We sell grounds-care machines from a catalogue to small contractors, farms and council depots. They want a remote-controlled tracked slope mower, so that nobody has to walk a steep bank behind a machine.

1. It cuts a swath 550 mm wide in rough grass.
2. It works on banks of up to 45 degrees, facing up, facing down and across, at every cutting height.
3. The operator raises and lowers the cut by remote control, over 260 mm of travel.
4. It drives at 2.5 km/h or more on level ground.
5. It is at most 1,150 mm long, 1,050 mm wide and 850 mm high with the cutter in any position. This suits field gates and small vans.
6. It weighs no more than 200 kg, ready to work.
7. It mows for four hours away from mains power. Stops of five minutes to replenish it are acceptable.
8. The operator can stand 150 m away. If the signal is lost, or a stop button on the machine is pressed, travel is cut and the cutter's power goes off. Releasing the button must not restart anything (ISO 13850).
9. The blade enclosure reaches as far below the blade as ISO 5395-2 asks.
10. It takes a steady push of 1,200 N at the front, from a trunk or a post, without permanent damage.
11. It works in rain, dust and wet clippings, and is stored in an unheated shed.
12. Customers change the blade and other wearing parts themselves with ordinary hand tools.
13. We expect to sell 300 a year. Factory cost should stay under 3,500 euros, with no tooling that this volume can't repay.

**Design reasoning**

## What a 45 degree bank asks

I budget 165 kg. Climbing takes 165 × 9.81 × sin 45° = 1,145 N, plus 92 N of rolling resistance at 8% of the load on the ground: 1,236 N in all. The other governing cases are:

- standing on the bank with the deck fully raised
- the deck grounding on its front edge
- one lift actuator failing
- 1,200 N on the nose.

## Where the heavy things go

| Question | Chosen | Rejected, and why |
|---|---|---|
| Blade power | 6.6 kW petrol engine | Batteries: half of the blade's 4.7 kW for 4 h is 9.4 kWh. In lead-acid at 44 Wh/kg that is 213 kg: over the whole limit if carried on board, and several sets to haul if swapped. In lithium at about 300 euros/kWh it costs 2,800 euros, most of the budget. |
| Engine position | On the deck, rising with it | On the frame: the blade drive would have to change length by 260 mm. |
| Track power | Two 24 V gearmotors, fed by a belt-driven generator | Hydraulic motors: pump, oil and hoses would have to follow the deck; a cable loop does that more cheaply. |
| Batteries | Low box at the nose | Rear electrical box: moving 13 kg back by 800 mm shifts the centre of mass 63 mm, and the mower tips at 43 degrees. |

The tracks bear on 620 mm of ground. I estimate the centre of mass 311 mm ahead of the rear contact and 205 mm high, or 270 mm with the deck up. Facing up, it then tips at atan(311/270) = 49 degrees; facing down, also 49; across, atan(385/270) = 55. The last 4 degrees go at a bump of 620 × tan 4° = 43 mm under the uphill end, so the tracks must bear on more ground at both ends. The 120 mm of length still free, shared between them, gives atan(370/270) = 54 degrees. At the rear this takes the gearmotors 60 mm back, 26 mm out through the plate behind them, so drives, beams and plate there have to be laid out anew.

## Track drives

The sprocket has ten teeth at 60 mm pitch, so its pitch radius is 95.5 mm. Each side needs 1,236 × 0.0955 / 2 = 59 N·m. A 1.9 N·m motor through a 36:1 reducer at 92% efficiency gives 63 N·m, with 140 at peak. The rated torque is used up at 176 kg, so mass must be watched. Four more links a track add 2 × 4 × 10 kg / 36 = 2.2 kg to a sum by piece of 173, and longer beams add more. That uses up the torque, so the reducers must go to about 40:1 (70 N·m, 2.6 km/h), and the motors' heat on a long climb must be tested.

At peak the track pulls 140 / 0.0955 = 1,470 N, 41 mm from the reducer's mounting face; the reducer must be bought for that overhang. Its four M8 screws pass through a 6 mm plate. The spring-applied brake holds 5 × 36 = 180 N·m, where parking on the bank needs 55.

A small twin-flanged wheel straddles the sprocket's teeth and keeps the track down below the drive. The idler slides 35 mm back to fit the track and 12 mm forward to tension it.

## Raising 535 N of deck

The deck, with engine, fuel and clippings, weighs 535 N. On each side an actuator turns a bell crank that lifts the deck by a hanger. The deck moves up to 2.76 times as far as the rod, so one actuator alone needs 1,480 N of its 1,500 to hold it: too near on an estimated weight, so stronger ones are needed. A 100 mm stroke gives cutting heights of 20 to 280 mm. Slots in the hangers let the deck float up 20 mm, or 5 mm at full height, where the guides stop it.

Two 25 mm posts keep the deck level. If it grounds at the front edge on level land, its weight acts about 0.30 m behind that edge: 535 × 0.303 / 2 = 81 N·m a post. With the two bearings 72 mm apart, each takes 1,130 N of its 1,670 N static rating. Heading down a 45 degree bank with the deck lowered, the weight also pulls about 0.22 m below the bearings. The same bump then gives 535 × cos 45° × (0.303 + 0.22) / 2 = 99 N·m a post, or 1,370 N a bearing. The pull down the bank adds 95 N to the lower one, which makes about 1,470 N. Guide sleeves 20 mm shorter would set them 52 mm apart, and the lower one would take about 2,000 N: over the rating, so it could be marked.

## Blade and generator

The blade turns at 3,200 rpm, with a tip speed of 92 m/s. Two M6 screws shear on impact. The steel rim hangs 5 mm below the cutting edge and the rubber skirt 18 mm. Pulleys of 98 and 68 mm outside, 94 and 64 mm at the belt's datum line, turn the generator at 4,700 rpm.

## Pieces, at 300 a year

Cutting from stock needs no dedicated tools. Only the iron wheels, 2,400 a year, repay a pattern.

| Pieces | Material | Process and what it asks |
|---|---|---|
| Frame | S235 tube, 30 × 30 × 3 | Sawn, welded; square or 22.5° ends |
| Bumper, hoop | S235 tube, 25 × 2 | Bent; one 50 mm radius |
| Beams, deck, electrical box, levers | S235 | Laser, folded or rolled; inside radii of folds near the thickness |
| Cover, hood, hatch, battery lid | DC01, 2 mm | Laser, folded where needed |
| Road wheels, idlers | Cast iron | Sand-cast, turned; 2° draft, 2 mm stock |
| Sprocket; hub | S355; S235 | Laser; turned and broached; welded |
| Axle and guide sleeves | 11SMnPb30 | Turned |
| Pins, rear wheel, blade hub | C45 | Turned |
| Posts | Hardened shaft steel | Bought ground; ends turned |
| Blade | 42CrMo4 | Laser, formed soft, hardened, ground |
| Pulleys | 6061-T6 | Turned, broached |
| Skirt | CR rubber | Cut flat, curved |

Engine, generator, gearmotors, brakes, actuators, tracks, bearings, batteries, switchgear and radio are bought.

## Power, stop and leads

Two 12 V, 24 Ah batteries feed the drives. On a full climb these draw about 52 A and the generator gives 36, so the batteries supply the rest and recharge on easier ground.

The stop button drops a self-holding relay. That cuts the lift, earths the ignition and silences the receiver, at which the motor controller halts the tracks over 2 s. A second relay, which falls off 2.5 s late, then cuts the drives and closes the brakes. A lost signal has the same effects without dropping the first relay. Only turning the selector to Stop resets that one.

Battery leads run through the bumper and inside the left half of the frame; the lamp's lead runs inside the right half. The deck's harness hangs in a loop that follows the lift.

## Building and servicing it

1. Weld and coat the chassis.
2. Fit wheels, gearmotors and sprockets.
3. Build engine, generator and deck on a bench, then raise them into the chassis.
4. Tighten the guide sleeves only now, so that they settle on their posts.
5. Fit levers, actuators and tracks.
6. Fit the electrics, with the batteries last, then the covers.

The blade comes off with one M10 bolt and the two shear screws. For the belt, the blade hub and a hatch under the deck follow, and the generator's hood comes off to reach the screws that lock its slide. Only the actuators would hold the deck above the hands that do this, so two props, not in the model yet, must come in the box: 100 mm square timber, 260 mm long. Once the engine is stopped, the blade at rest and the spark plug's cap pulled off, they are stood on firm, level ground under the steel rim, one at each side. The fully raised rim clears them by 15 mm; the deck is then lowered onto them, the skirt folding aside, and the power switched off. The blade can still be turned by hand, 5 mm above them.

## Check against the brief

| Need | Verdict |
|---|---|
| 1. Swath | Met: 2 × 275 = 550 mm, as asked |
| 2. 45° banks | Missed on bumps: it tips at 49° at worst by estimate, too little until the tracks are longer. Grip needs a coefficient of 1.0, with spikes if rubber slips, and the engine must be one that its maker approves for 45°; all to be tested |
| 3. Height travel | Just missed: 260 mm takes the actuators' whole stroke, and their switches act just short of its ends; it must be slightly longer |
| 4. Speed | Met: 3,000 rpm / 36 × 0.6 m = 50 m/min, or 3.0 km/h, unloaded; about 2.9 on the level, or 2.6 with the 40:1 reducers; 2.5 asked |
| 5. Size | Met as drawn: 1,030 × 920 mm, and 778 mm high with the deck against its guides, of 1,150 × 1,050 × 850; the longer tracks must fit 1,150 with their tolerance |
| 6. Mass | Met on the 165 kg budget, of 200 allowed; a sum by piece comes nearer 173, before the longer tracks; to be weighed |
| 7. Four hours | To be tested; the 1.5 L tank needs refilling roughly every 35 minutes at full blade load: 1.1 kg / (4.7 kW × 0.4 kg/kWh) |
| 8. Range and stop | The radio is rated for 500 m; by the wiring, releasing the button restarts nothing; performance level c (ISO 13850) to be worked out, range and stop to be tested |
| 9. Enclosure | Met: 5 mm below the edge, 3 asked |
| 10. Front push | Estimated 135 MPa of 235; to be tested |
| 11. Weather | Sealed bearings, filtered vents and drains; to be tested |
| 12. Hand tools | Met for blade, belt, skirt, tracks and sprockets; wheel and guide bearings are pressed in, so they are changed together with their wheel or sleeve |
| 13. Cost | Not costed, which must be done before release; brushed motors, lead-acid batteries and sawn or laser-cut steel serve it |

These weak spots stay open:

- The tracks run outside the cut, so 185 mm stays uncut beside a wall; the buyer has yet to be asked about it.
- The blade has no brake and runs down freely. It needs a flywheel brake that closes whenever the ignition is earthed, with its stopping time tested to ISO 5395-2. Its weight must be checked too, as one actuator alone can hold only (1,500 − 1,480) / 2.76 = 7 N more deck.
- A stump struck at speed can mark the guide bearings or bend the posts. Both must be sized for that blow, which isn't worked out yet.
- Peak torque can lift the front on a steep bank with the deck up, and brakes that close at speed on the way down can lift the rear. So the motor controller ramps every start and stop over 2 s. From the 1 m/s that the mower may reach downhill this is 0.5 m/s², which makes a 45 degree bank act like one of atan(1 + 0.5 / (9.81 × cos 45°)) = 47 degrees. As its supply and the brakes' go 2.5 s after the order to halt, a controller that fails can drive on for about 2.5 m. A track that sticks and breaks free can still get peak torque, and a battery fuse that blows can still close the brakes at speed. So the controller must also cap each side below the 1,145 × 370 / 270 × 0.0955 / 2 = 75 N·m that lifts the front with longer tracks, and softer brakes must let the late relay fall off sooner. All this is to be tested on a bank.

None of these changes is in the model that follows yet, and all hold up release, as someone could be hurt: longer tracks, blade brake, stronger actuators, torque cap, softer track brakes, props for the deck.

design.py (build123d, millimetres) builds the pieces and their assembly, and ends with product, the parts list, where each made piece names the folder of its shop programs. Its other words: bodies: what moves as one, the first standing still; joins: how the copies of a body hold; joints: a tree, each at 0 in the pose drawn; stops: copies that meet at the end of a range; loops: pins that close a linkage; couples: gears, screws, belts and cables; rolls: how it runs on the floor; cables: drawn only; order: each copy with the way it comes from, and how far; show: about six seconds of the product at work; along: threaded on before the wire is fixed; yearly: how many are made in a year; spec: the ratings, loads, sizes and flows of such a product; drives: what moves each axis; tools: tool points with their payload. Part 1 of 4:

FILE: design.py
"""Radio-controlled tracked slope mower, 550 mm cut. x is to the right, y forward, z up from the ground."""
from math import acos, asin, atan2, cos, degrees, dist, hypot, radians, sin, sqrt, tan, tau

from build123d import *


SIDES = (-1, 1)  # left, right
CLEAR = {3: 3.4, 4: 4.5, 5: 5.5, 6: 6.6, 8: 9, 10: 11, 12: 13}  # clearance holes
PITCH = {3: 0.5, 4: 0.7, 5: 0.8, 6: 1, 8: 1.25, 10: 1.5, 12: 1.75}  # coarse threads
HEX = {4: (7, 2.8, 3.2), 5: (8, 3.5, 4.7), 6: (10, 4, 5.2), 8: (13, 5.3, 6.8), 10: (16, 6.4, 8.4), 12: (18, 7.5, 10.8)}  # flats, head, nut
EDGE = 0.5  # lead-in on turned edges
CLINCH_D, CLINCH_HOLE, CLINCH_H, CLINCH_SHANK = 11, 8.7, 4, 0.9  # M6 self-clinching nut

# Track: rubber, 150 x 60 x 36 links
TRACK_X, TRACK_W, LINK, LINKS = 385, 150, 60, 36
BELT_T, CORD, TREAD_H, TREAD_ROOT, RIB_W, RIB_H, CROWN = 20, 8, 13, 5, 22, 5, 12
TREAD = [(-74.5, 17), (-56, 17), (-48, 11), (-10, 11), (-10, -17), (-33, -17), (-35, -27), (-56, -27), (-59, -11), (-74.5, -10)]
HORN_X, HORN_H, POCKET = 26.5, 18, (16, 28, 10)  # guide horns and drive pockets

# Sprocket and wheels
TEETH, SPROCKET_Y, SPROCKET_Z, SPROCKET_T, TOOTH_H = 10, -20, 170, 12, 8
SPROCKET_R = TEETH * LINK / tau - CORD
HUB_D, HUB_SPIGOT, HUB_L, HUB_SHOULDER = 50, 42, 40, 24
SHAFT_D, KEY = 25, (8, 7, 3.3)  # DIN 6885 key: width, height, depth in the hub
ROAD_R, ROAD_Y = 55, (200, 425, 650)
ROAD_Z = ROAD_R + BELT_T + TREAD_H
IDLER_R, IDLER_Y, IDLER_Z = 65, 777, 172
IDLER_BACK, IDLER_FORWARD = 35, 12  # slid back, it leaves 64 of slack to lift the track's horns over it
WHEEL_W, WHEEL_WALL, WHEEL_WEB, WHEEL_FILLET, DRAFT, CAST_STOCK = 36, 5.5, 6, 3, 2, 2
BEARING_BORE, BEARING_D, BEARING_W, BEARING_SHOULDER = 20, 47, 14, 41  # 6204-2RS
SEAT_PRESS = 0.015  # N7, for outer rings that turn
SLEEVE_D, SLEEVE_BORE = 26, 12.5
# The rear wheel straddles the sprocket's teeth and holds the track on the ground below the drives.
REAR_WHEEL_R, REAR_WHEEL_Y, REAR_WHEEL_W, REAR_HUB_D, REAR_NECK_D, REAR_GAP, REAR_BORE = 39, 30, 42, 38, 23, 16, 16.5
REAR_WHEEL_Z = REAR_WHEEL_R + BELT_T + TREAD_H
REAR_BEARING_BORE, REAR_BEARING_D, REAR_BEARING_W, REAR_SHOULDER = 15, 32, 9, 28  # 6002-2RS
REAR_SLEEVE_D, REAR_SLEEVE_BORE = 19, 10.5

# Track beams
BEAM_GAP, BEAM_T, BEAM_R, PLATE_T, BEAM_TOP, BEAM_LOW, BEAM_TAIL_LOW = 70, 4, 5, 6, 205, 64, 52
BEAM_WEB, NOSE_R, WINDOW_PITCH = (134, 640), 22, 180
PLATE_X = TRACK_X - BEAM_GAP / 2 - PLATE_T  # inboard face of the inner plate
BEAM_X = TRACK_X + BEAM_GAP / 2 + BEAM_T  # outboard face of the beam
BLOCK_W, BLOCK_T, TENSION_Y, TENSION_T, TENSION_OFF, TENSION_L = 32, 15, IDLER_Y - 56, 8, 10, 70

# Reducer
REDUCER, REDUCER_SPIGOT, MOTOR_OFFSET, RATIO = (95, 128, 84), 55, -20, 36
REDUCER_HOLES = [(y, z) for y in (-48, 48) for z in (-28, 28)]
MOTOR_D, MOTOR_L, MOTOR_PITCH, MOTOR_FLANGE, MOTOR_SHAFT = 82, 145, 66, 8, 14
BRAKE_D, BRAKE_L, BRAKE_PCD, BRAKE_LEVER = 80, 40, 70, 35

# Frame: 30 x 30 x 3 tube
TUBE, TUBE_WALL, TUBE_R = 30, 3, 4
RAIL_X, RAIL_Z, RAIL_START, RAIL_END, FRONT_Y = 265, 340, 84, 615, 695
FRONT_X = RAIL_X - (FRONT_Y - RAIL_END)
CORNER_L, MITRE = sqrt(2) * (FRONT_Y - RAIL_END), 22.5
RAIL_TOP, RAIL_LOW = RAIL_Z + TUBE / 2, RAIL_Z - TUBE / 2
RAIL_HOLES, PLUG_X, PLUG_D = (528, 556), 130, 12
LEAD_X, LEAD_HOLE, LEAD_BORE = {"minus": -72, "plus": -48, "tap": 24, "lamp": 50}, 9, 6.2  # these leads leave the frame through the bumper
BUNDLE_HOLE = 18  # the batteries' three leads pass from the left rail into the electrical box
FLOOR_Z, FLOOR_T = 222, 4
CROSS_Y, CROSS_Z = RAIL_START + TUBE / 2, FLOOR_Z - TUBE / 2
LEG_Y, LEG_LOW = 606, 140
GUSSET_T, GUSSET_BOLTS = 4, ((578, RAIL_Z - 2), (LEG_Y, 292))  # the leads in the rails pass over the upper one
CRUSH_D, CRUSH_WALL, CRUSH_HOLE = 12, 1.5, 12.2  # sleeves that keep the bolts from dishing the tubes

# Bumper and hoop: 25 x 2 tube
PIPE, PIPE_WALL, PIPE_R, PIPE_ANGLE = 25, 2, 50, 60
BUMPER_Y, BUMPER_Z, BUMPER_X, BUMPER_WING = FRONT_Y + (TUBE + PIPE) / 2, RAIL_Z - 5, 318, 152
HOOP_X, HOOP_H, HOOP_SHORT, INFILL_T = 119, 122, 6, 2
HOOP_FOOT = HOOP_X + HOOP_H / tan(radians(PIPE_ANGLE))

# Battery box: it hangs on the front of the frame, ahead of the guard, and brings the centre of mass over the middle of the tracks
BATTERY, BATTERY_POLE, BATTERY_PLAY, BATTERY_Z = (181, 77, 170), (72, 22), 1.5, 150
POLE_H, FUSE_TAB, FUSE_L = 8, 2, 38
BAY_T, BAY_R, BAY_X, BAY_L, BAY_TOP = 3, 3, BATTERY[0] / 2 + BATTERY_PLAY, 158, 355
BAY_REAR = BUMPER_Y + INFILL_T / 2
BAY_FRONT, BAY_Y = BAY_REAR + BAY_L, BAY_REAR + BAY_L / 2
BATTERY_Y = [BAY_Y + s * (BAY_L / 2 - BATTERY_PLAY - BATTERY[1] / 2) for s in SIDES]
TRAY_T, TRAY_DRAINS = 2, (164, 130)
LID_T, LID_Z, LID_X, LID_LIP, LID_GAP, LID_PITCH, LEDGE_L = 2, BAY_TOP + BAY_R + BAY_T + 1, 120, 18, 1, (218, 86), 112
TIE_X, TIE_T, TIE_H, TIE_L, TIE_PLAY = BAY_X + BAY_T, 4, RAIL_TOP - BUMPER_Z, 50, 0.3
STRAP_W, STRAP_T, STRAP_IN, STRAP_FOOT, PAD_T, PAD_SQUEEZE = 50, 2, 38, 16, 8, 2
PAD_Z = BATTERY_Z + BATTERY[2] - PAD_SQUEEZE
STRAP_H = LID_Z - STRAP_T - PAD_Z - PAD_T
LAMP_Y, LAMP_PITCH, LAMP_WAY, LAMP_HOLE = BUMPER_Y + 40, 40, -50, 9

# Rear cover and lower plate
COVER_W, COVER_T, COVER_R = 590, 2, 2
REAR_Y, SEAM_Z, CREASE_Z, TOP_Z, TOP_END = -93, 271, 424, 483, 35
TOP_START, LIP = REAR_Y + TOP_Z - CREASE_Z, 37
COVER_LINE = [(TOP_END + LIP, TOP_Z - LIP), (TOP_END, TOP_Z), (TOP_START, TOP_Z), (REAR_Y, CREASE_Z), (REAR_Y, SEAM_Z + 0.5)]
SCREW_X, SCREW_Z, SLOT_L = (-258, 0, 258), (SEAM_Z + 13, SEAM_Z - 13), 13
BUTTON_X, BUTTON_D, SELECTOR_X, SELECTOR_D, METER_X, METER_CUT = (-217, -143), 19, -69, 22, 19, (55, 25)
LOWER_T, LOWER_R = 2.5, 2.5
LOWER_LINE = [(REAR_Y - 0.5, SEAM_Z), (REAR_Y - 0.5, 244), (-118, 219.5), (-118, 169), (-109, 125), (-96, 94)]
NOTCH_W, NOTCH_TOP_W, NOTCH_H = 272, 180, 86

# Electrical box
BOX_T, BOX_R, BOX_X, BAR_T, BAR_TOP = 3, 3, 290, 3, SEAM_Z + 25
BOX_REAR, WALL_Y = REAR_Y + COVER_T, RAIL_START - BOX_T
SLOPE = TOP_END + TOP_Z - COVER_T * sqrt(2)  # y + z on the underside of the cover's front lip
LIP_SCREW, WALL_LIP, EAR_Y = 36, 36, -58
FAN_AT, FAN_W, FAN_T, FAN_PITCH, VENT_R, VENT_W, FILTER_T = (-8, 375), 80, 25, 71.5, (15, 25, 35), 5, 5
DRAINS, DRAIN_D = [(-274, -62), (-274, 57), (278, -81), (278, 68)], 6
DIN_AT, DIN_PITCH, TERMINAL_AT, TERMINAL_PITCH = (2, -38), 88, (80, -38), 72
BREAKERS = [(DIN_AT[0] + 18 * (k - 1.5), DIN_AT[1]) for k in (0, 1, 3, 2)]  # starter, drives, generator, control
CONTACTOR_AT, CONTACTOR_PITCH, CONTROLLER_AT, CONTROLLER_PITCH = (40, 34), 60, (196, -22), (158, 90)
SOCKET_PITCH = 26
BOARD, BOARD_AT, BOARD_PITCH, STANDOFF_D, STANDOFF_L = (180, 100, 1.6), (150, 350), (170, 90), 4.2, 10
BOARD_PLUGS = {"supply": (-70, -43), "lift": (-12, -43), "contactor": (20, -43), "engine": (46, -43), "lamp": (68, -43),
               "power": (-70, 43), "light": (-52, 43), "selector": (-8, 43), "meter": (13, 43), "receiver": (35, 43), "stop": (-32, 43), "fan": (68, 43)}
RECEIVER_AT, SIDE_HOLE = (20, 362), (57, 385)  # the emergency stop faces outward on the right, the charging socket on the left
BIG_GLAND, SMALL_GLAND, GLAND_PLAY, CORE_OFF, AERIAL_HOLE = 25, 12, 0.4, 3.7, 6
GLANDS = {BIG_GLAND: (30, 31, 10), SMALL_GLAND: (15, 22, 8)}  # EN 62444, pitch 1.5: flats, height, length of thread
FLOOR_WAYS, ACTUATOR_WAYS, HARNESS_WAY, AERIAL_WAY = [(-26, 58), (106, 58)], [(-165, 414), (RAIL_X, 414)], (200, 272), (-30, 390)

# Deck, with heights from the underside of the blade's edge
CUT_D, CUT_HEIGHT, DECK_Y = 550, 63, 420
DECK_R, DECK_T, DECK_H, TAIL_X, TAIL_Y = 292, 5, 38, 175, -295
OPENING, OPENING_R, HATCH, HATCH_R, HATCH_Y, HATCH_T = (116, 322), 24, (152, 346), 30, -103, 2
HATCH_SCREWS = [(x, HATCH_Y + y) for x in (-67, 67) for y in (-140, 0, 140)]
DECK_Z = CUT_HEIGHT + DECK_H
RIM_R, RIM_T, RIM_BELOW, RIM_START, RIM_ARC = 283, 5, 5, -90, 270  # ISO 5395-2: the steel reaches 3 or more below the blade's edge
RIM_H, CHUTE_CORNER = DECK_H - DECK_T + RIM_BELOW, 70
SKIRT_T, SKIRT_H, SKIRT_SCREW, SKIRT_ARC, SKIRT_SLIT = 3, 41, 32, 89, (3, 12)
STRIP_T, STRIP_H, STRIP_ARC = 2, 18, 84
FLAPS, FLAP_PITCH = [RIM_START + 45 + 90 * k for k in range(3)], 22.5
FLAP_HOLES = [FLAP_PITCH * (k - 1.5) for k in range(4)]
FLAP_SLITS = [FLAP_PITCH * k for k in (-1, 0, 1)]
BLADE_W, BLADE_T, BLADE_R, BLADE_RISE, BLADE_STEP, BLADE_EDGE, BLADE_BEVEL = 60, 4, 8, 12, (60, 105), 130, 30
BLADE_LAND, BLADE_HOLE, WING_L, WING_W, WING_ANGLE, SHEAR_R = 0.4, 10.1, 80, 22, 25, 26
BLADE_X = sqrt((CUT_D / 2) ** 2 - (BLADE_W / 2) ** 2)
BOSS_D, BOSS_FLANGE_D, BOSS_FLANGE_T = 42, 68, 8

# Engine stand and generator drive
STAND_X, STAND_H, STAND_T, STAND_R, STAND_Y = 138, 60, 4, 5, (TAIL_Y, 125)
STAND_BOLTS = [(x, y) for x in (-161, 161) for y in (-215, -50, 100)]
STAND_Z, GUARD_T = DECK_Z + STAND_H, 2
ENGINE_PCD, ENGINE_SPIGOT, CRANK_OUT, SHOULDER = 203, 60, 80, 12
ENGINE_FEET = [(ENGINE_PCD / 2 * cos(radians(a)), ENGINE_PCD / 2 * sin(radians(a))) for a in (90, 210, 330)]
GENERATOR_Y, GENERATOR_SHAFT, GENERATOR_KEY = -211, 17, (5, 5, 2.3)
GENERATOR_PITCH, SLIDE_PLATE, SLIDE_T, SLIDE_PITCH = (76, 40), (160, 108), 4, (136, 50)
SLIDE_FORWARD, SLIDE_BACK = 14, 23  # to lay the belt on, and to take up its stretch
GENERATOR_HOLES, SLIDE_Y = [(a * GENERATOR_PITCH[0] / 2, b * GENERATOR_PITCH[1] / 2) for a in SIDES for b in SIDES], GENERATOR_Y + (SLIDE_FORWARD - SLIDE_BACK) / 2
SOLENOID_AT, SOLENOID_PITCH = (-105, -228), 56
PULLEY_D, PULLEY_W, GROOVE_W, GROOVE_H, GROOVE_ANGLE, VEE_H = (100, 70), 20, 10, 10, 38, 6  # Z section
PULLEY_Z = STAND_Z - SHOULDER - PULLEY_W
BOSS_Z = CUT_HEIGHT + BLADE_RISE + BLADE_T
HOOD_TOP, HOOD_T, HOOD_Y, HOOD_SCREWS, HOOD_SCREW_Z = 395, 2, (TAIL_Y, -158), (-272, -182), 30
HOOD_H = HOOD_TOP - STAND_Z

# Guides: each post runs in two linear ball bearings, so that the deck floats wherever the ground lifts it
POST_X, POST_Y, POST_D, POST_TOP, POST_THREAD, POST_CORE = 186, 262, 25, 556, 20, 8.5
DOUBLER_D, DOUBLER_T, SINK_D = 56, 10, 22.4  # let into the plate under each post; it spreads the 81 N m of a deck that grounds at its front edge
HOUSING, HOUSING_WALL, HOUSING_R, HOUSING_H, RING_D, RING_T = 50, 4, 6, 96, 66, 6
GUIDE_D, GUIDE_L, FLANGE_D, FLANGE_T, FLANGE_PCD = 40, 112, 63, 8, 50
BUSH_D, BUSH_L = 35, 40  # KH25-PP; 72 apart, each takes at most 1470 N, when the deck grounds on the way down a 45 degree bank
GUIDE_PLAY = 1  # a sleeve shifts by this much under its screws to meet its post
RING_TOP = RAIL_LOW + HOUSING_H + RING_T

# Lift: an actuator, a bell crank and a hanger on each side. The stroke's ends are the cutting heights 20 and 280.
# The deck moves 2.4 to 2.8 times as far as the rods, so that one actuator alone holds its 535 N, fuel and clippings included, with 1480 N.
ACTUATOR_PIN, CLOSED, STROKE, EYE_D = (248, 420), 205, 100, 8
PIVOT, UPPER_ARM, LONG_ARM, ARM_SET, HANGER_L = (506, 376), 70, 182, 3, 151  # long arm and hanger
LUG_Y, ARM_X, ARM_T, HANGER_T, HANGER_END, PIN_D = 365, 232, 8, 6, 14, 12
FLOAT = 20  # the deck rides up its hangers' slots over a bump, or when one actuator lags
LUG_H = HANGER_END + FLOAT + 2
FORK_W, FORK_T, FORK_R, FORK_BACK, FORK_EYE = 30, 3, 3, 20, 14
LEVER_T, LEVER_R = 5, 5  # the lever's fork is stouter than the bracket: its inner leg alone carries the hub and the overhung long arm
WEB_LOW, WEB_BLEND = 8, 4  # its web runs down as near to the pivot as the block allows, and blends into the legs
LEVER_W, LEVER_BACK = FORK_W + 2 * (LEVER_T - FORK_T), FORK_EYE + WEB_BLEND + LEVER_R + LEVER_T
LEVER_HUB_D, LEVER_HUB_L, PIVOT_T, PIVOT_BORE, PIVOT_FLANGE = 22, RAIL_X - LEVER_W / 2 - ARM_X, 20, 15, 1.5
PLAY, PIN_HEAD = 0.5, 3
CLIPS = {PIN_D: (9, 18.5, 1.1), EYE_D: (6, 12, 0.7)}  # DIN 6799: groove, outside, thickness
COTTER_D, COTTER_HOLE = 2, 2.2
PIVOT_GRIP, HANGER_GRIP, EYE_GRIP, ROD_GRIP = LEVER_HUB_L + LEVER_W + PLAY, ARM_T + HANGER_T + 2 * PLAY, FORK_W + PLAY, LEVER_W + PLAY


# ---------------------------------------------------------------- layout

def corner_angle(a, b, c):
    """The angle between sides a and b of a triangle, in degrees."""
    return degrees(acos((a * a + b * b - c * c) / (2 * a * b)))


def bearing_of(a, b):
    return degrees(atan2(b[1] - a[1], b[0] - a[0]))


def polar(centre, r, angle):
    return (centre[0] + r * cos(radians(angle)), centre[1] + r * sin(radians(angle)))


def pair(centre, pitch, way=0):
    return [polar(centre, s * pitch / 2, way) for s in SIDES]


def four(centre, pitch):
    return [(centre[0] + a * pitch[0] / 2, centre[1] + b * pitch[1] / 2) for a in SIDES for b in SIDES]


def linkage(length):
    """For an actuator of this length: the upper arm's angle, the hanger's angle, the actuator's angle and the deck's lift."""
    arm = bearing_of(PIVOT, ACTUATOR_PIN) - corner_angle(UPPER_ARM, dist(PIVOT, ACTUATOR_PIN), length)
    tip = polar(PIVOT, LONG_ARM, arm + 90 - ARM_SET)
    swing = degrees(asin((LUG_Y - tip[0]) / HANGER_L))
    return arm, swing, bearing_of(ACTUATOR_PIN, polar(PIVOT, UPPER_ARM, arm)), tip[1] - HANGER_L * cos(radians(swing)) - LUG_PIN[1]


LUG_PIN = (LUG_Y, DECK_Z + LUG_H)
LONG_ANGLE = bearing_of(PIVOT, LUG_PIN) % 360 - corner_angle(LONG_ARM, dist(PIVOT, LUG_PIN), HANGER_L)
UPPER_ANGLE = LONG_ANGLE - 90 + ARM_SET
TIP_PIN, ROD_PIN = polar(PIVOT, LONG_ARM, LONG_ANGLE), polar(PIVOT, UPPER_ARM, UPPER_ANGLE)
ACTUATOR_L, ACTUATOR_ANGLE = dist(ACTUATOR_PIN, ROD_PIN), bearing_of(ACTUATOR_PIN, ROD_PIN)

TRACK_WHEELS = [((SPROCKET_Y, SPROCKET_Z), SPROCKET_R), ((REAR_WHEEL_Y, REAR_WHEEL_Z), REAR_WHEEL_R), ((ROAD_Y[-1], ROAD_Z), ROAD_R), ((IDLER_Y, IDLER_Z), IDLER_R)]
PANEL = Plane((0, (REAR_Y + TOP_START) / 2, (CREASE_Z + TOP_Z) / 2), (1, 0, 0), (0, -1, 1))
LIP_PLANE = Plane((0, *polar((TOP_END, TOP_Z), LIP_SCREW, -45)), (1, 0, 0), (0, 1, 1))


def wraps(wheels):
    """Each wheel of a band with the directions in which the band meets it and leaves it."""
    leaves = [bearing_of(a, b) - degrees(acos((ra - rb) / dist(a, b))) for (a, ra), (b, rb) in zip(wheels, wheels[1:] + wheels[:1])]
    return [(c, r, leaves[k - 1], leaves[k - 1] + (leaves[k] - leaves[k - 1]) % 360) for k, (c, r) in enumerate(wheels)]


def band(wheels, out):
    """The face that a band encloses, out from the wheels' rims."""
    arcs = [[polar(c, r + out, a) for a in (a0, (a0 + a1) / 2, a1)] for c, r, a0, a1 in wraps(wheels)]
    edges = [e for k, arc in enumerate(arcs) for e in (Edge.make_line(arcs[k - 1][2], arc[0]), Edge.make_three_point_arc(*arc))]
    return Face(Wire(edges))


def link_places(phase, out):
    """A plane at each link of the track, z outward; link 0 lies at the very rear."""
    turns, runs = wraps(TRACK_WHEELS), []
    for (c, r, a0, a1), (c2, r2, _, _) in zip(turns, turns[1:] + turns[:1]):
        runs += [(radians(a1 - a0) * (r + CORD), c, r, a0, a1 - a0), (dist(polar(c, r, a1), polar(c2, r2, a1)), c, r, a1, 0)]
    whole, places = sum(run[0] for run in runs), []
    for k in range(LINKS):
        s = (radians(180 - turns[0][2] % 360) * (SPROCKET_R + CORD) + (k + phase) * whole / LINKS) % whole
        for length, c, r, a, sweep in runs:
            if s <= length:
                break
            s -= length
        a += sweep * s / length
        places.append(Plane((0, *polar(polar(c, r + out, a), 0 if sweep else s, a + 90)), (1, 0, 0), (0, *polar((0, 0), 1, a))).location)
    return places


# ---------------------------------------------------------------- sketch helpers

def rounded(corners, closed=True):
    """Edges through corners (x, y) or (x, y, radius)."""
    points, spans = [Vector(*c[:2]) for c in corners], []
    for k, (p, c) in enumerate(zip(points, corners)):
        if len(c) < 3 or not c[2]:
            spans.append([p])
            continue
        u, v = (points[k - 1] - p).normalized(), (points[(k + 1) % len(points)] - p).normalized()
        half = radians(u.get_angle(v)) / 2
        spans.append([p + u * c[2] / tan(half), p + (u + v).normalized() * c[2] * (1 / sin(half) - 1), p + v * c[2] / tan(half)])
    edges = []
    for k, span in enumerate(spans):
        if (k or closed) and (span[0] - spans[k - 1][-1]).length > 1e-6:
            edges.append(Edge.make_line(spans[k - 1][-1], span[0]))
        if len(span) == 3:
            edges.append(Edge.make_three_point_arc(*span))
    return edges


def outline(*corners):
    area = sum(a[0] * b[1] - a[1] * b[0] for a, b in zip(corners, corners[1:] + corners[:1]))
    return Face(Wire(rounded(corners if area > 0 else corners[::-1])))


def folded(line, t, r):
    """The section of a sheet of thickness t that lies left of the line, with inside radius r at each fold."""
    ways = [bearing_of(a, b) for a, b in zip(line, line[1:])]
    near, far = [line[0]], [polar(line[0], t, ways[0] + 90)]
    for p, a, b in zip(line[1:], ways, ways[1:]):
        turn = (b - a + 180) % 360 - 180
        near.append((*p, r + t * (turn > 0)))
        far.append((*polar(p, t / cos(radians(turn / 2)), a + 90 + turn / 2), r + t * (turn < 0)))
    return outline(*near, line[-1], polar(line[-1], t, ways[-1] + 90), *far[::-1])


def turned(*profile):
    """A solid of revolution about z from corners (radius, z)."""
    return Solid.revolve(Plane.XZ * outline(*profile), 360, Axis.Z)


def tube_section(size=TUBE, wall=TUBE_WALL, r=TUBE_R):
    with BuildSketch() as section:
        RectangleRounded(size, size, r)
        RectangleRounded(size - 2 * wall, size - 2 * wall, r - wall, mode=Mode.SUBTRACT)
    return section.sketch


def keyed_bore(d, key):
    """A bore with a DIN 6885 keyway toward +x."""
    with BuildSketch() as bore:
        Circle(d / 2)
        Rectangle(d / 2 + key[2], key[0], align=(Align.MIN, Align.CENTER))
    return bore.sketch


def at(point, z=(0, 0, 1), x=None):
    """The place with its origin at point and its z axis along z."""
    return Plane(point, x_dir=x or ((0, 1, 0) if abs(z[0]) > 0.9 else (1, 0, 0)), z_dir=z).location


UP = (Align.CENTER, Align.CENTER, Align.MIN)
DOWN = (Align.CENTER, Align.CENTER, Align.MAX)
CUT = Mode.SUBTRACT


# ---------------------------------------------------------------- frame

def sawn_tube(length, start=0, end=0):
    """Frame tube along y; a mitre shortens its -x side."""
    a, b = TUBE * tan(radians(start)), TUBE * tan(radians(end))
    with BuildPart() as tube:
        extrude(Plane.XZ.offset(TUBE) * tube_section(), length + 2 * TUBE, dir=(0, 1, 0))
        extrude(outline((-TUBE, a), (TUBE, -a), (TUBE, length + b), (-TUBE, length - b)), TUBE, both=True, mode=Mode.INTERSECT)
    return tube.part


def make_right_rail():
    with BuildPart() as rail:
        add(sawn_tube(RAIL_END - RAIL_START, end=MITRE))
        with Locations(*[(0, y - RAIL_START) for y in RAIL_HOLES]):
            Hole(4)
        with Locations(at((0, GUSSET_BOLTS[0][0] - RAIL_START, GUSSET_BOLTS[0][1] - RAIL_Z), (1, 0, 0))):
            Hole(CRUSH_HOLE / 2)
    return rail.part


def make_left_rail():
    return mirror(make_right_rail(), Plane.YZ)


def make_corner_tube():
    return sawn_tube(CORNER_L, MITRE, MITRE)


def make_front_member():
    with BuildPart() as member:
        add(sawn_tube(2 * FRONT_X, MITRE, MITRE))
        for x, z, way, d in ((PLUG_X, RAIL_Z, -1, PLUG_D), *[(x, BUMPER_Z, 1, LEAD_HOLE) for x in LEAD_X.values()]):
            with Locations(at((0, FRONT_X - x, z - RAIL_Z), (way, 0, 0))):
                Cylinder(d / 2, TUBE, align=UP, mode=CUT)
    return member.part


def make_cross_tube():
    return sawn_tube(2 * PLATE_X)


def make_rear_leg():
    return sawn_tube(RAIL_LOW - FLOOR_Z)


def make_front_leg():
    with BuildPart() as leg:
        add(sawn_tube(RAIL_LOW - LEG_LOW))
        with Locations(at((0, GUSSET_BOLTS[1][1] - LEG_LOW, 0), (1, 0, 0))):
            Hole(CRUSH_HOLE / 2)
    return leg.part


def make_crush_sleeve():
    return ring(CRUSH_D - 2 * CRUSH_WALL, CRUSH_D, TUBE)


def make_outrigger():
    return sawn_tube(PLATE_X - RAIL_X - TUBE / 2)


def make_guide_arm():
    return sawn_tube(RAIL_X - TUBE / 2 - POST_X - HOUSING / 2)


def make_guide_housing():
    with BuildPart() as housing:
        extrude(tube_section(HOUSING, HOUSING_WALL, HOUSING_R), HOUSING_H)
    return housing.part


GUIDE_SCREWS = [polar((0, 0), FLANGE_PCD / 2, a) for a in range(45, 360, 90)]


def make_guide_ring():
    with BuildPart() as ring:
        Cylinder(RING_D / 2, RING_T, align=UP)
        Hole(GUIDE_D / 2 + 0.75 * GUIDE_PLAY)
        with Locations(*GUIDE_SCREWS):
            Hole(5 / 2)
    return ring.part


def make_leg_gusset():
    """Below the rail it keeps to the leg, clear of the raised deck."""
    (rear, _), (_, low), w = *GUSSET_BOLTS, TUBE / 2 - 1
    with BuildPart() as gusset:
        with BuildSketch(Plane.YZ):
            add(outline((rear - w, RAIL_TOP - 2, 4), (rear - w, RAIL_LOW + 1, 4), (LEG_Y - w, RAIL_LOW + 1, 4), (LEG_Y - w, low - w, 6), (LEG_Y + w, low - w, 6),
                        (LEG_Y + w, RAIL_LOW - w, 6), (LEG_Y, RAIL_LOW, 6), (LEG_Y, RAIL_TOP - 2, 4)))
            with Locations(*GUSSET_BOLTS):
                Circle(CLEAR[8] / 2, mode=CUT)
        extrude(amount=GUSSET_T)
    return gusset.part


def bent_pipe(half_top, leg, way):
    """A straight of pipe with a bend and a leg at each end."""
    foot = polar((half_top, 0), leg, -PIPE_ANGLE)
    path = way * Wire(rounded([(-foot[0], foot[1]), (-half_top, 0, PIPE_R), (half_top, 0, PIPE_R), foot], closed=False))
    with BuildPart() as pipe:
        with BuildSketch(Plane(path @ 0, z_dir=path % 0)):
            Circle(PIPE / 2)
            Circle(PIPE / 2 - PIPE_WALL, mode=CUT)
        sweep(path=path)
    return pipe.part


def make_bumper():
    with BuildPart() as bumper:
        add(bent_pipe(BUMPER_X, BUMPER_WING, Plane.XY))
        with Locations(*[at((x, 0, 0), (0, 1, 0)) for x in LEAD_X.values()]):
            Hole(LEAD_HOLE / 2)
    return bumper.part


HOOP_LEG = HOOP_H / sin(radians(PIPE_ANGLE)) - HOOP_SHORT


def make_hoop():
    with BuildPart() as hoop:
        add(bent_pipe(HOOP_X, HOOP_LEG, Plane.XZ))
        with Locations(at((0, 0, -HOOP_H), (1, 0, 0))):  # the feet are notched to sit on the bumper
            Hole(PIPE / 2)
    return hoop.part


def make_hoop_infill():
    top = HOOP_X - PIPE / 2 * tan(radians(PIPE_ANGLE / 2))
    foot, r = top + (HOOP_H - PIPE) / tan(radians(PIPE_ANGLE)), PIPE_R - PIPE / 2
    with BuildPart() as infill:
        with BuildSketch(Plane.XZ):
            add(outline((-foot, PIPE / 2 - HOOP_H, 2), (foot, PIPE / 2 - HOOP_H, 2), (top, -PIPE / 2, r), (-top, -PIPE / 2, r)))
            with Locations(*pair((0, -HOOP_H), 2 * TIE_X + TIE_T)):  # the battery box's ties pass through these
                Rectangle(TIE_T + 2 * TIE_PLAY, 2 * (TIE_H + TIE_PLAY), mode=CUT)
        extrude(amount=INFILL_T / 2, both=True)
    return infill.part


LEAD_BUSH_L = PIPE + TUBE_WALL


def make_lead_bush():
    r, b = LEAD_HOLE / 2 + 0.02, LEAD_BORE / 2
    with BuildPart() as bush:
        add(turned((b, -LEAD_BUSH_L), (r - EDGE, -LEAD_BUSH_L), (r, 1 - LEAD_BUSH_L), (r, 0), (r + 1.5, 0), (r + 1.5, 1.5), (b, 1.5)))
    return bush.part


# ---------------------------------------------------------------- running gear

def beam_side(*rear):
    """The outline of a beam's side ahead of the given corners, with its axle holes and tension slot."""
    nose = IDLER_Y + IDLER_FORWARD + NOSE_R
    with BuildSketch() as side:
        add(outline(*rear, (REAR_WHEEL_Y - 17, BEAM_TAIL_LOW, 14), (ROAD_Y[0], BEAM_LOW), (ROAD_Y[-1] + 22, BEAM_LOW, 20), (TENSION_Y + 8, IDLER_Z - NOSE_R, 30),
                    (nose, IDLER_Z - NOSE_R, NOSE_R - 2), (nose, IDLER_Z + NOSE_R, NOSE_R - 2), (BEAM_WEB[1], IDLER_Z + NOSE_R), (BEAM_WEB[1], BEAM_TOP)))
        with Locations(*[(y, ROAD_Z) for y in ROAD_Y]):
            Circle(CLEAR[12] / 2, mode=CUT)
        with Locations((REAR_WHEEL_Y, REAR_WHEEL_Z)):
            Circle(CLEAR[10] / 2, mode=CUT)
        with Locations((IDLER_Y + (IDLER_FORWARD - IDLER_BACK) / 2, IDLER_Z)):
            SlotCenterToCenter(IDLER_FORWARD + IDLER_BACK, CLEAR[12], mode=CUT)
        with Locations(*pair((ROAD_Y[1], ROAD_Z + 42), WINDOW_PITCH)):  # grass falls out through these
            SlotOverall(130, 56, mode=CUT)
    return side.sketch


def make_inner_plate():
    rear, top = SPROCKET_Y - 70, FLOOR_Z + 5
    with BuildPart() as plate:
        with BuildSketch(Plane.YZ):
            add(beam_side((BEAM_WEB[0] + 8, BEAM_TOP, 10), (BEAM_WEB[0] - 14, top, 10), (rear, top, 22), (rear, SPROCKET_Z - 45, 18)))
            with Locations((SPROCKET_Y, SPROCKET_Z)):
                Circle(REDUCER_SPIGOT / 2 + 0.15, mode=CUT)
                with Locations(*REDUCER_HOLES):
                    Circle(CLEAR[8] / 2, mode=CUT)
        extrude(amount=PLATE_T)
    return plate.part


def make_right_beam():
    """Its outboard face is x = 0. Its tail passes under the sprocket's teeth, so that the sprocket comes off sideways."""
    way = bearing_of((SPROCKET_Y, SPROCKET_Z), (REAR_WHEEL_Y, REAR_WHEEL_Z))
    nearest = polar((SPROCKET_Y, SPROCKET_Z), SPROCKET_R + TOOTH_H + 2, way)
    root = polar(nearest, (BEAM_WEB[0] - nearest[0]) / cos(radians(way + 90)), way + 90)
    with BuildPart() as beam:
        with BuildSketch(Plane.XZ):
            add(folded([(0, 0), (0, BEAM_TOP), (-BEAM_T - BEAM_GAP, BEAM_TOP)], BEAM_T, BEAM_R))
        extrude(amount=-2 * IDLER_Y)
        extrude(Plane.YZ * beam_side((BEAM_WEB[0], BEAM_TOP), (*root, 40), (*polar(nearest, -18, way + 90), 8)), 2 * BEAM_GAP, both=True, mode=Mode.INTERSECT)
        with BuildSketch(Plane.XY.offset(BEAM_TOP)):
            with Locations((-BEAM_T - BEAM_GAP / 2, ROAD_Y[1])):
                SlotOverall(120, 28, rotation=90)
        extrude(amount=-BEAM_T, mode=CUT)
    return beam.part


def make_left_beam():
    return mirror(make_right_beam(), Plane.YZ)


def make_tension_lug():
    with BuildPart() as lug:
        extrude(outline((0, -18), (TENSION_OFF + 12, -12, 5), (TENSION_OFF + 12, 12, 5), (0, 18)), TENSION_T / 2, both=True)
        with Locations((TENSION_OFF, 0)):
            Hole(8 / 2)
    return lug.part


def make_axle_block():
    with BuildPart() as block:
        with BuildSketch():
            RectangleRounded(BLOCK_W, BLOCK_W, 3)
            Circle(CLEAR[12] / 2, mode=CUT)
        extrude(amount=BLOCK_T)
    return block.part


def make_sprocket():
    root, tip = SPROCKET_R, SPROCKET_R + TOOTH_H
    with BuildPart() as sprocket:
        with BuildSketch():
            Circle(root)
            with PolarLocations(0, TEETH):
                add(outline((root - 4, -12), (tip, -6, 3), (tip, 6, 3), (root - 4, 12)))
            with PolarLocations(54, TEETH // 2):
                Circle(18, mode=CUT)
            Circle(HUB_SPIGOT / 2 + 0.15, mode=CUT)
        extrude(amount=SPROCKET_T)
    return sprocket.part


def make_sprocket_hub():
    r, s = HUB_D / 2 - EDGE, HUB_SPIGOT / 2
    with BuildPart() as hub:
        add(turned((0, 0), (r - EDGE, 0), (r, EDGE), (r, HUB_SHOULDER), (s, HUB_SHOULDER), (s, HUB_L - EDGE), (s - EDGE, HUB_L), (0, HUB_L)))
        with Locations((0, 0, HUB_L), at((0, 0, 0), (0, 0, -1))):
            CounterSinkHole(SHAFT_D / 2, SHAFT_D / 2 + EDGE, HUB_L, 90)
        extrude(keyed_bore(SHAFT_D, KEY), HUB_L, mode=CUT)
    return hub.part


def bearing_seat(d, width, shoulder, face):
    """The corners of a bearing's seat, from the face at that z inward to its shoulder."""
    r = (d - SEAT_PRESS) / 2
    return [(r + EDGE, face), (r, face - EDGE), (r, face - width), (shoulder / 2, face - width)]


def wheel(r, stock=0):
    """An iron wheel of hub, web and rim. With stock it is the casting, before rim, faces and bearing seats are turned."""
    half, web, lean = WHEEL_W / 2 + stock, WHEEL_WEB / 2, tan(radians(DRAFT))
    rim, hub, hole, draft = r - WHEEL_WALL, BEARING_D / 2 + WHEEL_WALL, BEARING_SHOULDER / 2 - stock, (half - web) * lean
    outside = [(r + stock + half * lean, 0), (r + stock, half, stock)] if stock else [(r, 0), (r, half - 1), (r - 1, half)]
    bore = [(hole + half * lean, half, stock)] if stock else bearing_seat(BEARING_D, BEARING_W, BEARING_SHOULDER, half)
    with BuildPart() as part:
        add(turned((hole, 0), *outside, (rim + draft, half, stock), (rim, web, WHEEL_FILLET), (hub, web, WHEEL_FILLET), (hub - draft, half, stock), *bore))
        mirror(about=Plane.XY)
    return part.part


def make_road_wheel():
    return wheel(ROAD_R)


def make_idler():
    return wheel(IDLER_R)


def make_rear_wheel():
    r, hub, half, flange, gap = REAR_WHEEL_R, REAR_HUB_D / 2, REAR_WHEEL_W / 2, WHEEL_W / 2, REAR_GAP / 2
    relief = half - REAR_BEARING_W - EDGE
    with BuildPart() as part:
        add(turned((REAR_BORE / 2, 0), (REAR_NECK_D / 2, 0), (REAR_NECK_D / 2, gap), (r - 1, gap), (r, gap + 1), (r, flange - 1), (r - 1, flange), (hub, flange), (hub, half),
                   *bearing_seat(REAR_BEARING_D, REAR_BEARING_W, REAR_SHOULDER, half), (REAR_SHOULDER / 2, relief), (REAR_BORE / 2, relief)))
        mirror(about=Plane.XY)
    return part.part


def axle_sleeve(bore, seat, d, spigot):
    """Two of them meet in the middle of a wheel, which is z = 0."""
    b, s, r, end = bore / 2, seat / 2, d / 2, BEAM_GAP / 2
    with BuildPart() as sleeve:
        add(turned((b, 0), (s - EDGE, 0), (s, EDGE), (s, spigot), (r, spigot), (r, end - EDGE), (r - EDGE, end), (b, end)))
    return sleeve.part


AXLE_SLEEVE, REAR_SLEEVE = (SLEEVE_BORE, BEARING_BORE, SLEEVE_D, WHEEL_W / 2), (REAR_SLEEVE_BORE, REAR_BEARING_BORE, REAR_SLEEVE_D, REAR_WHEEL_W / 2)


def make_axle_sleeve():
    return axle_sleeve(*AXLE_SLEEVE)


def make_rear_sleeve():
    return axle_sleeve(*REAR_SLEEVE)


def make_track():
    with BuildPart() as lug:
        extrude(outline(*TREAD), TREAD_H + TREAD_ROOT, taper=8)
        edge = -TRACK_W / 2
        extrude(Plane.XZ * outline((edge, TREAD_ROOT + 2), (edge + CROWN, TREAD_ROOT + TREAD_H), (edge, TREAD_ROOT + TREAD_H)), LINK, both=True, mode=CUT)
    with BuildPart() as horn:
        with BuildSketch(Plane.XY.offset(4)):
            Rectangle(14, 32)
        with BuildSketch(Plane.XY.offset(-HORN_H)):
            Rectangle(9, 10)
        loft(ruled=True)
    with BuildPart() as track:
        extrude(Plane.YZ * band(TRACK_WHEELS, BELT_T), TRACK_W / 2, both=True)
        extrude(Plane.YZ * band(TRACK_WHEELS, BELT_T + RIB_H), RIB_W / 2, both=True)
        with Locations(*link_places(0.35, BELT_T + RIB_H)):  # the rib is jointed at each link
            Box(RIB_W + 2, 3, RIB_H, mode=CUT)
        with Locations(*link_places(0.1, BELT_T - TREAD_ROOT), *[p * Rot(0, 0, 180) for p in link_places(0.6, BELT_T - TREAD_ROOT)]):
            add(lug.part)
        Box(2 * TRACK_W, 3 * IDLER_Y, TREAD_H, align=DOWN, mode=CUT)  # the lugs flatten on the ground
        extrude(Plane.YZ * band(TRACK_WHEELS, 0), TRACK_W, both=True, mode=CUT)
        with Locations(*link_places(0, 0)):
            Box(POCKET[0], POCKET[1], 2 * POCKET[2], mode=CUT)
        with Locations(*[p * Pos(s * HORN_X, 0) for p in link_places(0.5, 0) for s in SIDES]):
            add(horn.part)
    return track.part


# The reducer's output axis is x; its mounting face is x = 0.
OUTPUT_SHOULDER = TRACK_X - SPROCKET_T / 2 - HUB_SHOULDER - PLATE_X
OUTPUT_END = OUTPUT_SHOULDER + HUB_L - 1
ALONG_X, MOTOR_AXIS = at((0, 0, 0), (1, 0, 0)), at((-REDUCER[0], MOTOR_OFFSET, 0), (-1, 0, 0))
MOTOR_HOLES, BRAKE_HOLES = four((0, 0), (MOTOR_PITCH, MOTOR_PITCH)), [polar((0, 0), BRAKE_PCD / 2, a) for a in (0, 120, 240)]


def make_reducer_housing():
    with BuildPart() as housing:
        with BuildSketch(Plane.YZ):
            RectangleRounded(*REDUCER[1:], 10)
        extrude(amount=-REDUCER[0])
        chamfer([e for face in housing.faces().filter_by(Axis.X) for e in face.edges()], 1.5)
        with BuildSketch(Plane.YZ.offset(-22)):
            RectangleRounded(REDUCER[1] - 12, REDUCER[2] - 10, 8)
        extrude(amount=34 - REDUCER[0], mode=CUT)
        with Locations(ALONG_X):
            add(turned((0, 0), (REDUCER_SPIGOT / 2, 0), (REDUCER_SPIGOT / 2, 3), (REDUCER_SPIGOT / 2 - 1, 4), (0, 4)))
            Cylinder(15.03, 50, mode=CUT)
            with Locations(*REDUCER_HOLES):
                Hole(8 / 2, 18)
        with Locations(MOTOR_AXIS):
            Cylinder(12.03, 30, mode=CUT)
            add(turned((16.1, -12), (22, -12), (22, -34), (5.03, -34), (5.03, -28.1), (16.1, -28.1)))
            with GridLocations(MOTOR_PITCH, MOTOR_PITCH, 2, 2):
                Hole(5 / 2, 11)
    return housing.part


def flatted(play):
    """The section of the motor's shaft ends, with their flat."""
    with BuildSketch() as section:
        Circle(MOTOR_SHAFT / 2 + play)
        with Locations((MOTOR_SHAFT / 2 - 1.5 + play, 0)):
            Rectangle(5, MOTOR_SHAFT, align=(Align.MIN, Align.CENTER), mode=CUT)
    return section.sketch


def make_reducer_input():
    with BuildPart() as pinion:
        with Locations(MOTOR_AXIS):
            add(turned((0, -48.8), (5, -48.8), (5, -28), (16, -28), (16, -12.1), (12, -12.1), (12, -1), (0, -1)))
        extrude(MOTOR_AXIS * flatted(0.02), -24, mode=CUT)
    return pinion.part


def make_reducer_output():
    r = SHAFT_D / 2 - 0.01
    with BuildPart() as output:
        with Locations(ALONG_X):
            add(turned((0, -46), (25.1, -46), (25.1, -59), (32, -59), (32, -22.2), (15, -22.2), (15, OUTPUT_SHOULDER), (r, OUTPUT_SHOULDER), (r, OUTPUT_END - 1), (r - 1, OUTPUT_END), (0, OUTPUT_END)))
            with Locations((0, 0, OUTPUT_END)):
                Hole(10 / 2, 28)
            with Locations((SHAFT_D / 2 + 3 - KEY[1], 0, OUTPUT_SHOULDER + HUB_L / 2 - 1)):
                Box(KEY[1], KEY[0], 32, align=(Align.MIN, Align.CENTER, Align.CENTER), mode=CUT)
    return output.part


def make_motor_stator():
    r = MOTOR_D / 2
    with BuildPart() as stator:
        with BuildSketch(Plane(MOTOR_AXIS)):
            RectangleRounded(MOTOR_PITCH + 13, MOTOR_PITCH + 13, 6)
            Circle(31, mode=CUT)
            with GridLocations(MOTOR_PITCH, MOTOR_PITCH, 2, 2):
                Circle(CLEAR[5] / 2, mode=CUT)
        extrude(amount=MOTOR_FLANGE)
        with Locations(MOTOR_AXIS):
            add(turned((7.53, 0), (r - 2, 0), (r - 2, 14), (r, 14), (r, MOTOR_L - 16), (r - 1, MOTOR_L - 16), (r - 1, MOTOR_L), (7.53, MOTOR_L),
                       (7.53, MOTOR_L - 10), (31, MOTOR_L - 10), (31, 10), (7.53, 10)))
            with Locations((0, 0, MOTOR_L)), PolarLocations(BRAKE_PCD / 2, 3):
                Hole(4 / 2, 13)
    return stator.part


def make_motor_rotor():
    with BuildPart() as rotor:
        with Locations(MOTOR_AXIS):
            add(turned((0, 0), (7.5, 0), (7.5, 10.2), (30, 10.2), (30, 100), (16, 108), (16, MOTOR_L - 10.2), (7.5, MOTOR_L - 10.2), (7.5, MOTOR_L), (0, MOTOR_L)))
        extrude(MOTOR_AXIS * Pos(0, 0, -22) * flatted(0), MOTOR_L + 36)
    return rotor.part


def make_motor_brake():
    with BuildPart() as brake:
        with Locations(MOTOR_AXIS * Pos(0, 0, MOTOR_L)):
            add(turned((10, 0), (BRAKE_D / 2, 0), (BRAKE_D / 2, BRAKE_L), (10, BRAKE_L), (10, 12.1), (30, 12.1), (30, 3.9), (10, 3.9)))
            with PolarLocations(BRAKE_PCD / 2, 3):
                Cylinder(CLEAR[4] / 2, BRAKE_L, align=UP, mode=CUT)
            with Locations((BRAKE_D / 2 - 1, 0, 8)):  # hand release, to push or tow the mower
                Box(BRAKE_LEVER, 12, 4, align=(Align.MIN, Align.CENTER, Align.CENTER))
    return brake.part


def make_brake_disc():
    with BuildPart() as disc:
        with BuildSketch(Plane(MOTOR_AXIS).offset(MOTOR_L + 4)):
            Circle(29)
            add(flatted(0.02), mode=CUT)
        extrude(amount=8)
    return disc.part


# ---------------------------------------------------------------- electrical box

def make_cover():
    with BuildPart() as cover:
        extrude(Plane.YZ * folded(COVER_LINE, COVER_T, COVER_R), COVER_W / 2, both=True)
        with BuildSketch(PANEL):
            with Locations(*[(x, 0) for x in BUTTON_X]):
                Circle(BUTTON_D / 2 + 0.15)
            with Locations((SELECTOR_X, 0)):
                Circle(SELECTOR_D / 2 + 0.15)
            with Locations((METER_X, 0)):
                RectangleRounded(*METER_CUT, 1)
        with BuildSketch(Plane.XZ.offset(-REAR_Y)):
            with Locations(*[(x, SCREW_Z[0] + (SLOT_L - CLEAR[6]) / 2) for x in SCREW_X]):
                SlotOverall(SLOT_L, CLEAR[6], rotation=90)
        with BuildSketch(LIP_PLANE):
            with Locations(*[(x, 0) for x in SCREW_X]):
                Circle(CLEAR[6] / 2)
        extrude(amount=-COVER_T, mode=CUT)
    return cover.part


def lower_facets():
    """The plane of each flat of the lower plate, laid so that y runs up the blank from its lower edge, and the y at its two folds."""
    line, facets, s = LOWER_LINE[::-1], [], 0
    ways = [bearing_of(a, b) for a, b in zip(line, line[1:])]
    for k, (a, b) in enumerate(zip(line, line[1:])):
        turn = radians(ways[k - 1] - ways[k]) if k else 0
        s -= 2 * (LOWER_R + LOWER_T * (turn > 0)) * tan(abs(turn) / 2) - abs(turn) * (LOWER_R + 0.38 * LOWER_T)
        facets.append((Plane((0, *polar(a, -s, ways[k])), (1, 0, 0), (0, *polar((0, 0), 1, ways[k] + 90))), s, s + dist(a, b)))
        s += dist(a, b)
    return facets


def lower_trim():
    """What is cut from the lower edge of the lower plate's blank: the notch and both corners."""
    w, n, t = COVER_W / 2, NOTCH_W / 2, NOTCH_TOP_W / 2
    with BuildSketch() as trim:
        Rectangle(COVER_W + 20, 2 * NOTCH_H + 20)
        add(outline((-w, 2 * NOTCH_H), (-w, 0, 14), (-n - 4, 0, 22), (-n + 14, 46, 60), (-t + 8, NOTCH_H, 70), (t - 8, NOTCH_H, 70), (n - 14, 46, 60), (n + 4, 0, 22), (w, 0, 14), (w, 2 * NOTCH_H)), mode=CUT)
    return trim.sketch

def make_lower_plate(trimmed=True):
    with BuildPart() as plate:
        extrude(Plane.YZ * folded(LOWER_LINE, LOWER_T, LOWER_R), COVER_W / 2, both=True)
        with BuildSketch(Plane.XZ.offset(-LOWER_LINE[0][0])):
            with Locations(*[(x, SCREW_Z[1]) for x in SCREW_X]):
                SlotOverall(SLOT_L + 2, CLEAR[6])
        extrude(amount=-LOWER_T, mode=CUT)
        for plane, low, high in lower_facets()[:3 * trimmed]:
            with BuildSketch(plane):
                add(lower_trim())
                with Locations((0, (low + high) / 2)):
                    Rectangle(COVER_W + 30, high - low + 0.4, mode=Mode.INTERSECT)
            extrude(amount=2 * LOWER_T, both=True, mode=CUT)
    return plate.part


DIN_HOLES = pair(DIN_AT, DIN_PITCH)
TERMINAL_HOLES, CONTACTOR_HOLES = pair(TERMINAL_AT, TERMINAL_PITCH, 90), pair(CONTACTOR_AT, CONTACTOR_PITCH)
CONTROLLER_HOLES, BOARD_HOLES, FAN_HOLES = four(CONTROLLER_AT, CONTROLLER_PITCH), four(BOARD_AT, BOARD_PITCH), four(FAN_AT, (FAN_PITCH, FAN_PITCH))


def make_box_floor():
    right = [(BOX_X + BOX_T, BOX_REAR), (BOX_X + BOX_T, EAR_Y, 2), (PLATE_X, EAR_Y), (PLATE_X, RAIL_START)]
    with BuildPart() as floor:
        with BuildSketch():
            add(outline(*right, *[(-c[0], *c[1:]) for c in right[::-1]]))
            for holes, d in ((DIN_HOLES + TERMINAL_HOLES + CONTACTOR_HOLES + CONTROLLER_HOLES, 4), (FLOOR_WAYS, BIG_GLAND + GLAND_PLAY), (DRAINS, DRAIN_D)):
                with Locations(*holes):
                    Circle(d / 2, mode=CUT)
        extrude(amount=-FLOOR_T)
    return floor.part


def make_box_front():
    knee = (RAIL_START, SLOPE - RAIL_START)
    with BuildPart() as wall:
        extrude(Plane.YZ * folded([(RAIL_START, FLOOR_Z), knee, (knee[0] - WALL_LIP, knee[1] + WALL_LIP)], BOX_T, BOX_R), BOX_X, both=True)
        with BuildSketch(Plane.XZ.offset(-RAIL_START)):
            for holes, d in ((ACTUATOR_WAYS, SMALL_GLAND + GLAND_PLAY), ([HARNESS_WAY], BIG_GLAND + GLAND_PLAY), ([AERIAL_WAY], AERIAL_HOLE), (BOARD_HOLES, STANDOFF_D),
                             ([(RAIL_X, RAIL_Z)], PLUG_D), ([(-RAIL_X, RAIL_Z)], BUNDLE_HOLE)):
                with Locations(*holes):
                    Circle(d / 2)
        with BuildSketch(LIP_PLANE.offset(-COVER_T - BOX_T)):
            with Locations(*[(x, 0) for x in SCREW_X]):
                Circle(CLINCH_HOLE / 2)
        extrude(amount=BOX_T, mode=CUT)
    return wall.part


def make_box_side():
    top, bevel = TOP_Z - COVER_T, COVER_T * tan(radians(22.5))
    with BuildPart() as side:
        with BuildSketch(Plane.YZ):
            add(outline((BOX_REAR, FLOOR_Z), (RAIL_START, FLOOR_Z), (RAIL_START, SLOPE - RAIL_START, 6), (SLOPE - top, top, 4), (TOP_START + bevel, top, 4), (BOX_REAR, CREASE_Z - bevel, 4)))
            with Locations(*FAN_HOLES):
                Circle(CLEAR[4] / 2, mode=CUT)
            with Locations(SIDE_HOLE):
                Circle(SELECTOR_D / 2 + 0.15, mode=CUT)
            with Locations(FAN_AT), PolarLocations(0, 4):
                for r in VENT_R:
                    web = degrees(VENT_W / r)
                    SlotArc(Edge.make_circle(r, Plane.XY, web, 90 - web), VENT_W, mode=CUT)
        extrude(amount=BOX_T)
    return side.part


def make_cross_bar():
    with BuildPart() as bar:
        with BuildSketch(Plane.XZ):
            add(outline((-BOX_X, FLOOR_Z - SEAM_Z), (BOX_X, FLOOR_Z - SEAM_Z), (BOX_X, BAR_TOP - SEAM_Z), (-BOX_X, BAR_TOP - SEAM_Z)))
            with Locations(*[(x, z - SEAM_Z) for x in SCREW_X for z in SCREW_Z]):
                Circle(CLINCH_HOLE / 2, mode=CUT)
        extrude(amount=-BAR_T)
    return bar.part


def hat(inside, high, t, foot):
    """The underside of a hat section that stands on z = 0."""
    return [(-inside - t - foot, 0), (-inside, 0), (-inside, high), (inside, high), (inside, 0), (inside + t + foot, 0)]


LID_HOLES, LAMP_HOLES = four((0, BAY_Y), LID_PITCH), pair((0, LAMP_Y), LAMP_PITCH)


def make_battery_box():
    """Its front and sides are one fold. The sides are notched to sit on the bumper; their ledges hold the lid clear of the rim, so that the box breathes."""
    x, ledge = BAY_X + BAY_T, LID_Z - BAY_T
    with BuildPart() as box:
        with BuildSketch(Plane.XY.offset(BATTERY_Z)):
            add(folded([(-BAY_X, BAY_REAR), (-BAY_X, BAY_FRONT), (BAY_X, BAY_FRONT), (BAY_X, BAY_REAR)], BAY_T, BAY_R))
        extrude(amount=BAY_TOP - BATTERY_Z)
        fillet(box.edges().group_by(Axis.Y)[0].group_by(Axis.Z)[0], TRAY_T)
        with BuildSketch(Plane.XZ.offset(-BAY_Y)):
            add(folded([(x, BAY_TOP), (x, ledge), (LID_X, ledge)], BAY_T, BAY_R))
            mirror(about=Plane.YZ)
        extrude(amount=LEDGE_L / 2, both=True)
        fillet([e for e in box.edges().filter_by(Axis.Z) if abs(e.center().X) > LID_X - 1], 4)
        with Locations(at((0, BUMPER_Y, BUMPER_Z), (1, 0, 0))):
            Hole(PIPE / 2)
        with Locations(*[(*p, LID_Z) for p in LID_HOLES]):
            Hole(CLINCH_HOLE / 2, BAY_T)
    return box.part


def make_box_tie():
    """It reaches from the battery box's side over the bumper, whose axis is its origin, to the front member, and keeps the box from twisting the bumper."""
    r = PIPE / 2
    with BuildPart() as tie:
        with BuildSketch(Plane.YZ):
            add(outline((-r, TIE_H), (-r, r), (0, r), (0, 0), (TIE_L, 0, 4), (TIE_L, TIE_H / 2, 4), (r, TIE_H, 20)))
            Circle(r, mode=CUT)
        extrude(amount=TIE_T)
    return tie.part


def make_battery_tray():
    """The floor and the back of the battery box. Its edges cover half of the walls', which leaves a corner for the weld."""
    x, front, r = BAY_X + BAY_T / 2, BAY_FRONT + BAY_T / 2, BAY_R + BAY_T / 2
    with BuildPart() as tray:
        extrude(Plane.YZ * folded([(front, BATTERY_Z), (BAY_REAR, BATTERY_Z), (BAY_REAR, BUMPER_Z - PIPE / 2)], TRAY_T, TRAY_T), x, both=True)
        fillet(tray.edges().filter_by(Axis.Z).group_by(Axis.Y)[-1], r)
        with Locations(*[(*p, BATTERY_Z) for p in four((0, BAY_Y), TRAY_DRAINS)]):
            Hole(DRAIN_D / 2, TRAY_T)
    return tray.part


def make_battery_lid():
    """It carries the lamp, well behind its lip, so that a trunk meets steel first."""
    rear, lip, x, end = BAY_REAR + LID_GAP, BAY_FRONT + BAY_T + LID_GAP, BAY_X + BAY_T, BAY_Y + LEDGE_L / 2
    right = [(LID_X, rear, 6), (LID_X, end, 10), (x, BAY_FRONT - 6, 4), (x, lip + LID_T)]
    with BuildPart() as lid:
        extrude(Plane.YZ * folded([(rear, LID_Z), (lip, LID_Z), (lip, LID_Z - LID_LIP)], LID_T, LID_T), LID_X, both=True)
        extrude(outline(*right, *[(-c[0], *c[1:]) for c in right[::-1]]), LID_Z + LID_T, mode=Mode.INTERSECT)
        with BuildSketch(Plane.XY.offset(LID_Z)):
            with Locations(*LID_HOLES, *LAMP_HOLES):
                Circle(CLEAR[6] / 2)
            with Locations((LAMP_WAY, LAMP_Y)):
                Circle(LAMP_HOLE / 2)
        extrude(amount=LID_T, mode=CUT)
    return lid.part


def make_battery_strap():
    """Welded under the lid, it presses the pad onto both batteries."""
    with BuildPart() as strap:
        extrude(Plane.XZ * folded(hat(STRAP_IN, STRAP_H, STRAP_T, STRAP_FOOT), STRAP_T, STRAP_T), STRAP_W / 2, both=True)
    return strap.part


def make_battery_pad():
    with BuildPart() as pad:
        with BuildSketch():
            RectangleRounded(2 * (STRAP_IN - STRAP_T), STRAP_W, 4)
        extrude(amount=PAD_T)
    return pad.part


def make_relay_board():
    with BuildPart() as board:
        with BuildSketch():
            Rectangle(*BOARD[:2])
            with GridLocations(*BOARD_PITCH, 2, 2):
                Circle(3.2 / 2, mode=CUT)
        extrude(amount=BOARD[2])
    return board.part


def make_battery():
    with BuildPart() as battery:
        with BuildSketch():
            RectangleRounded(*BATTERY[:2], 5)
        extrude(amount=BATTERY[2])
        fillet(battery.edges().group_by(Axis.Z)[0], 2.5)
        with Locations(*[(s * BATTERY_POLE[0], BATTERY_POLE[1], BATTERY[2]) for s in SIDES]):
            Cylinder(7, POLE_H, align=UP)
            Cylinder(5 / 2, POLE_H, align=UP, mode=CUT)
    return battery.part


def make_battery_fuse():
    """Its eye lies on the pole, whose top is z = 0."""
    with BuildPart() as fuse:
        with BuildSketch():
            with Locations((6, 0)):
                SlotOverall(26, 14)
            Circle(CLEAR[5] / 2, mode=CUT)
        extrude(amount=FUSE_TAB)
        with Locations((FUSE_L, 0, FUSE_TAB)):
            Box(FUSE_L - 12, 18, 16, align=(Align.MAX, Align.CENTER, Align.CENTER))
    return fuse.part
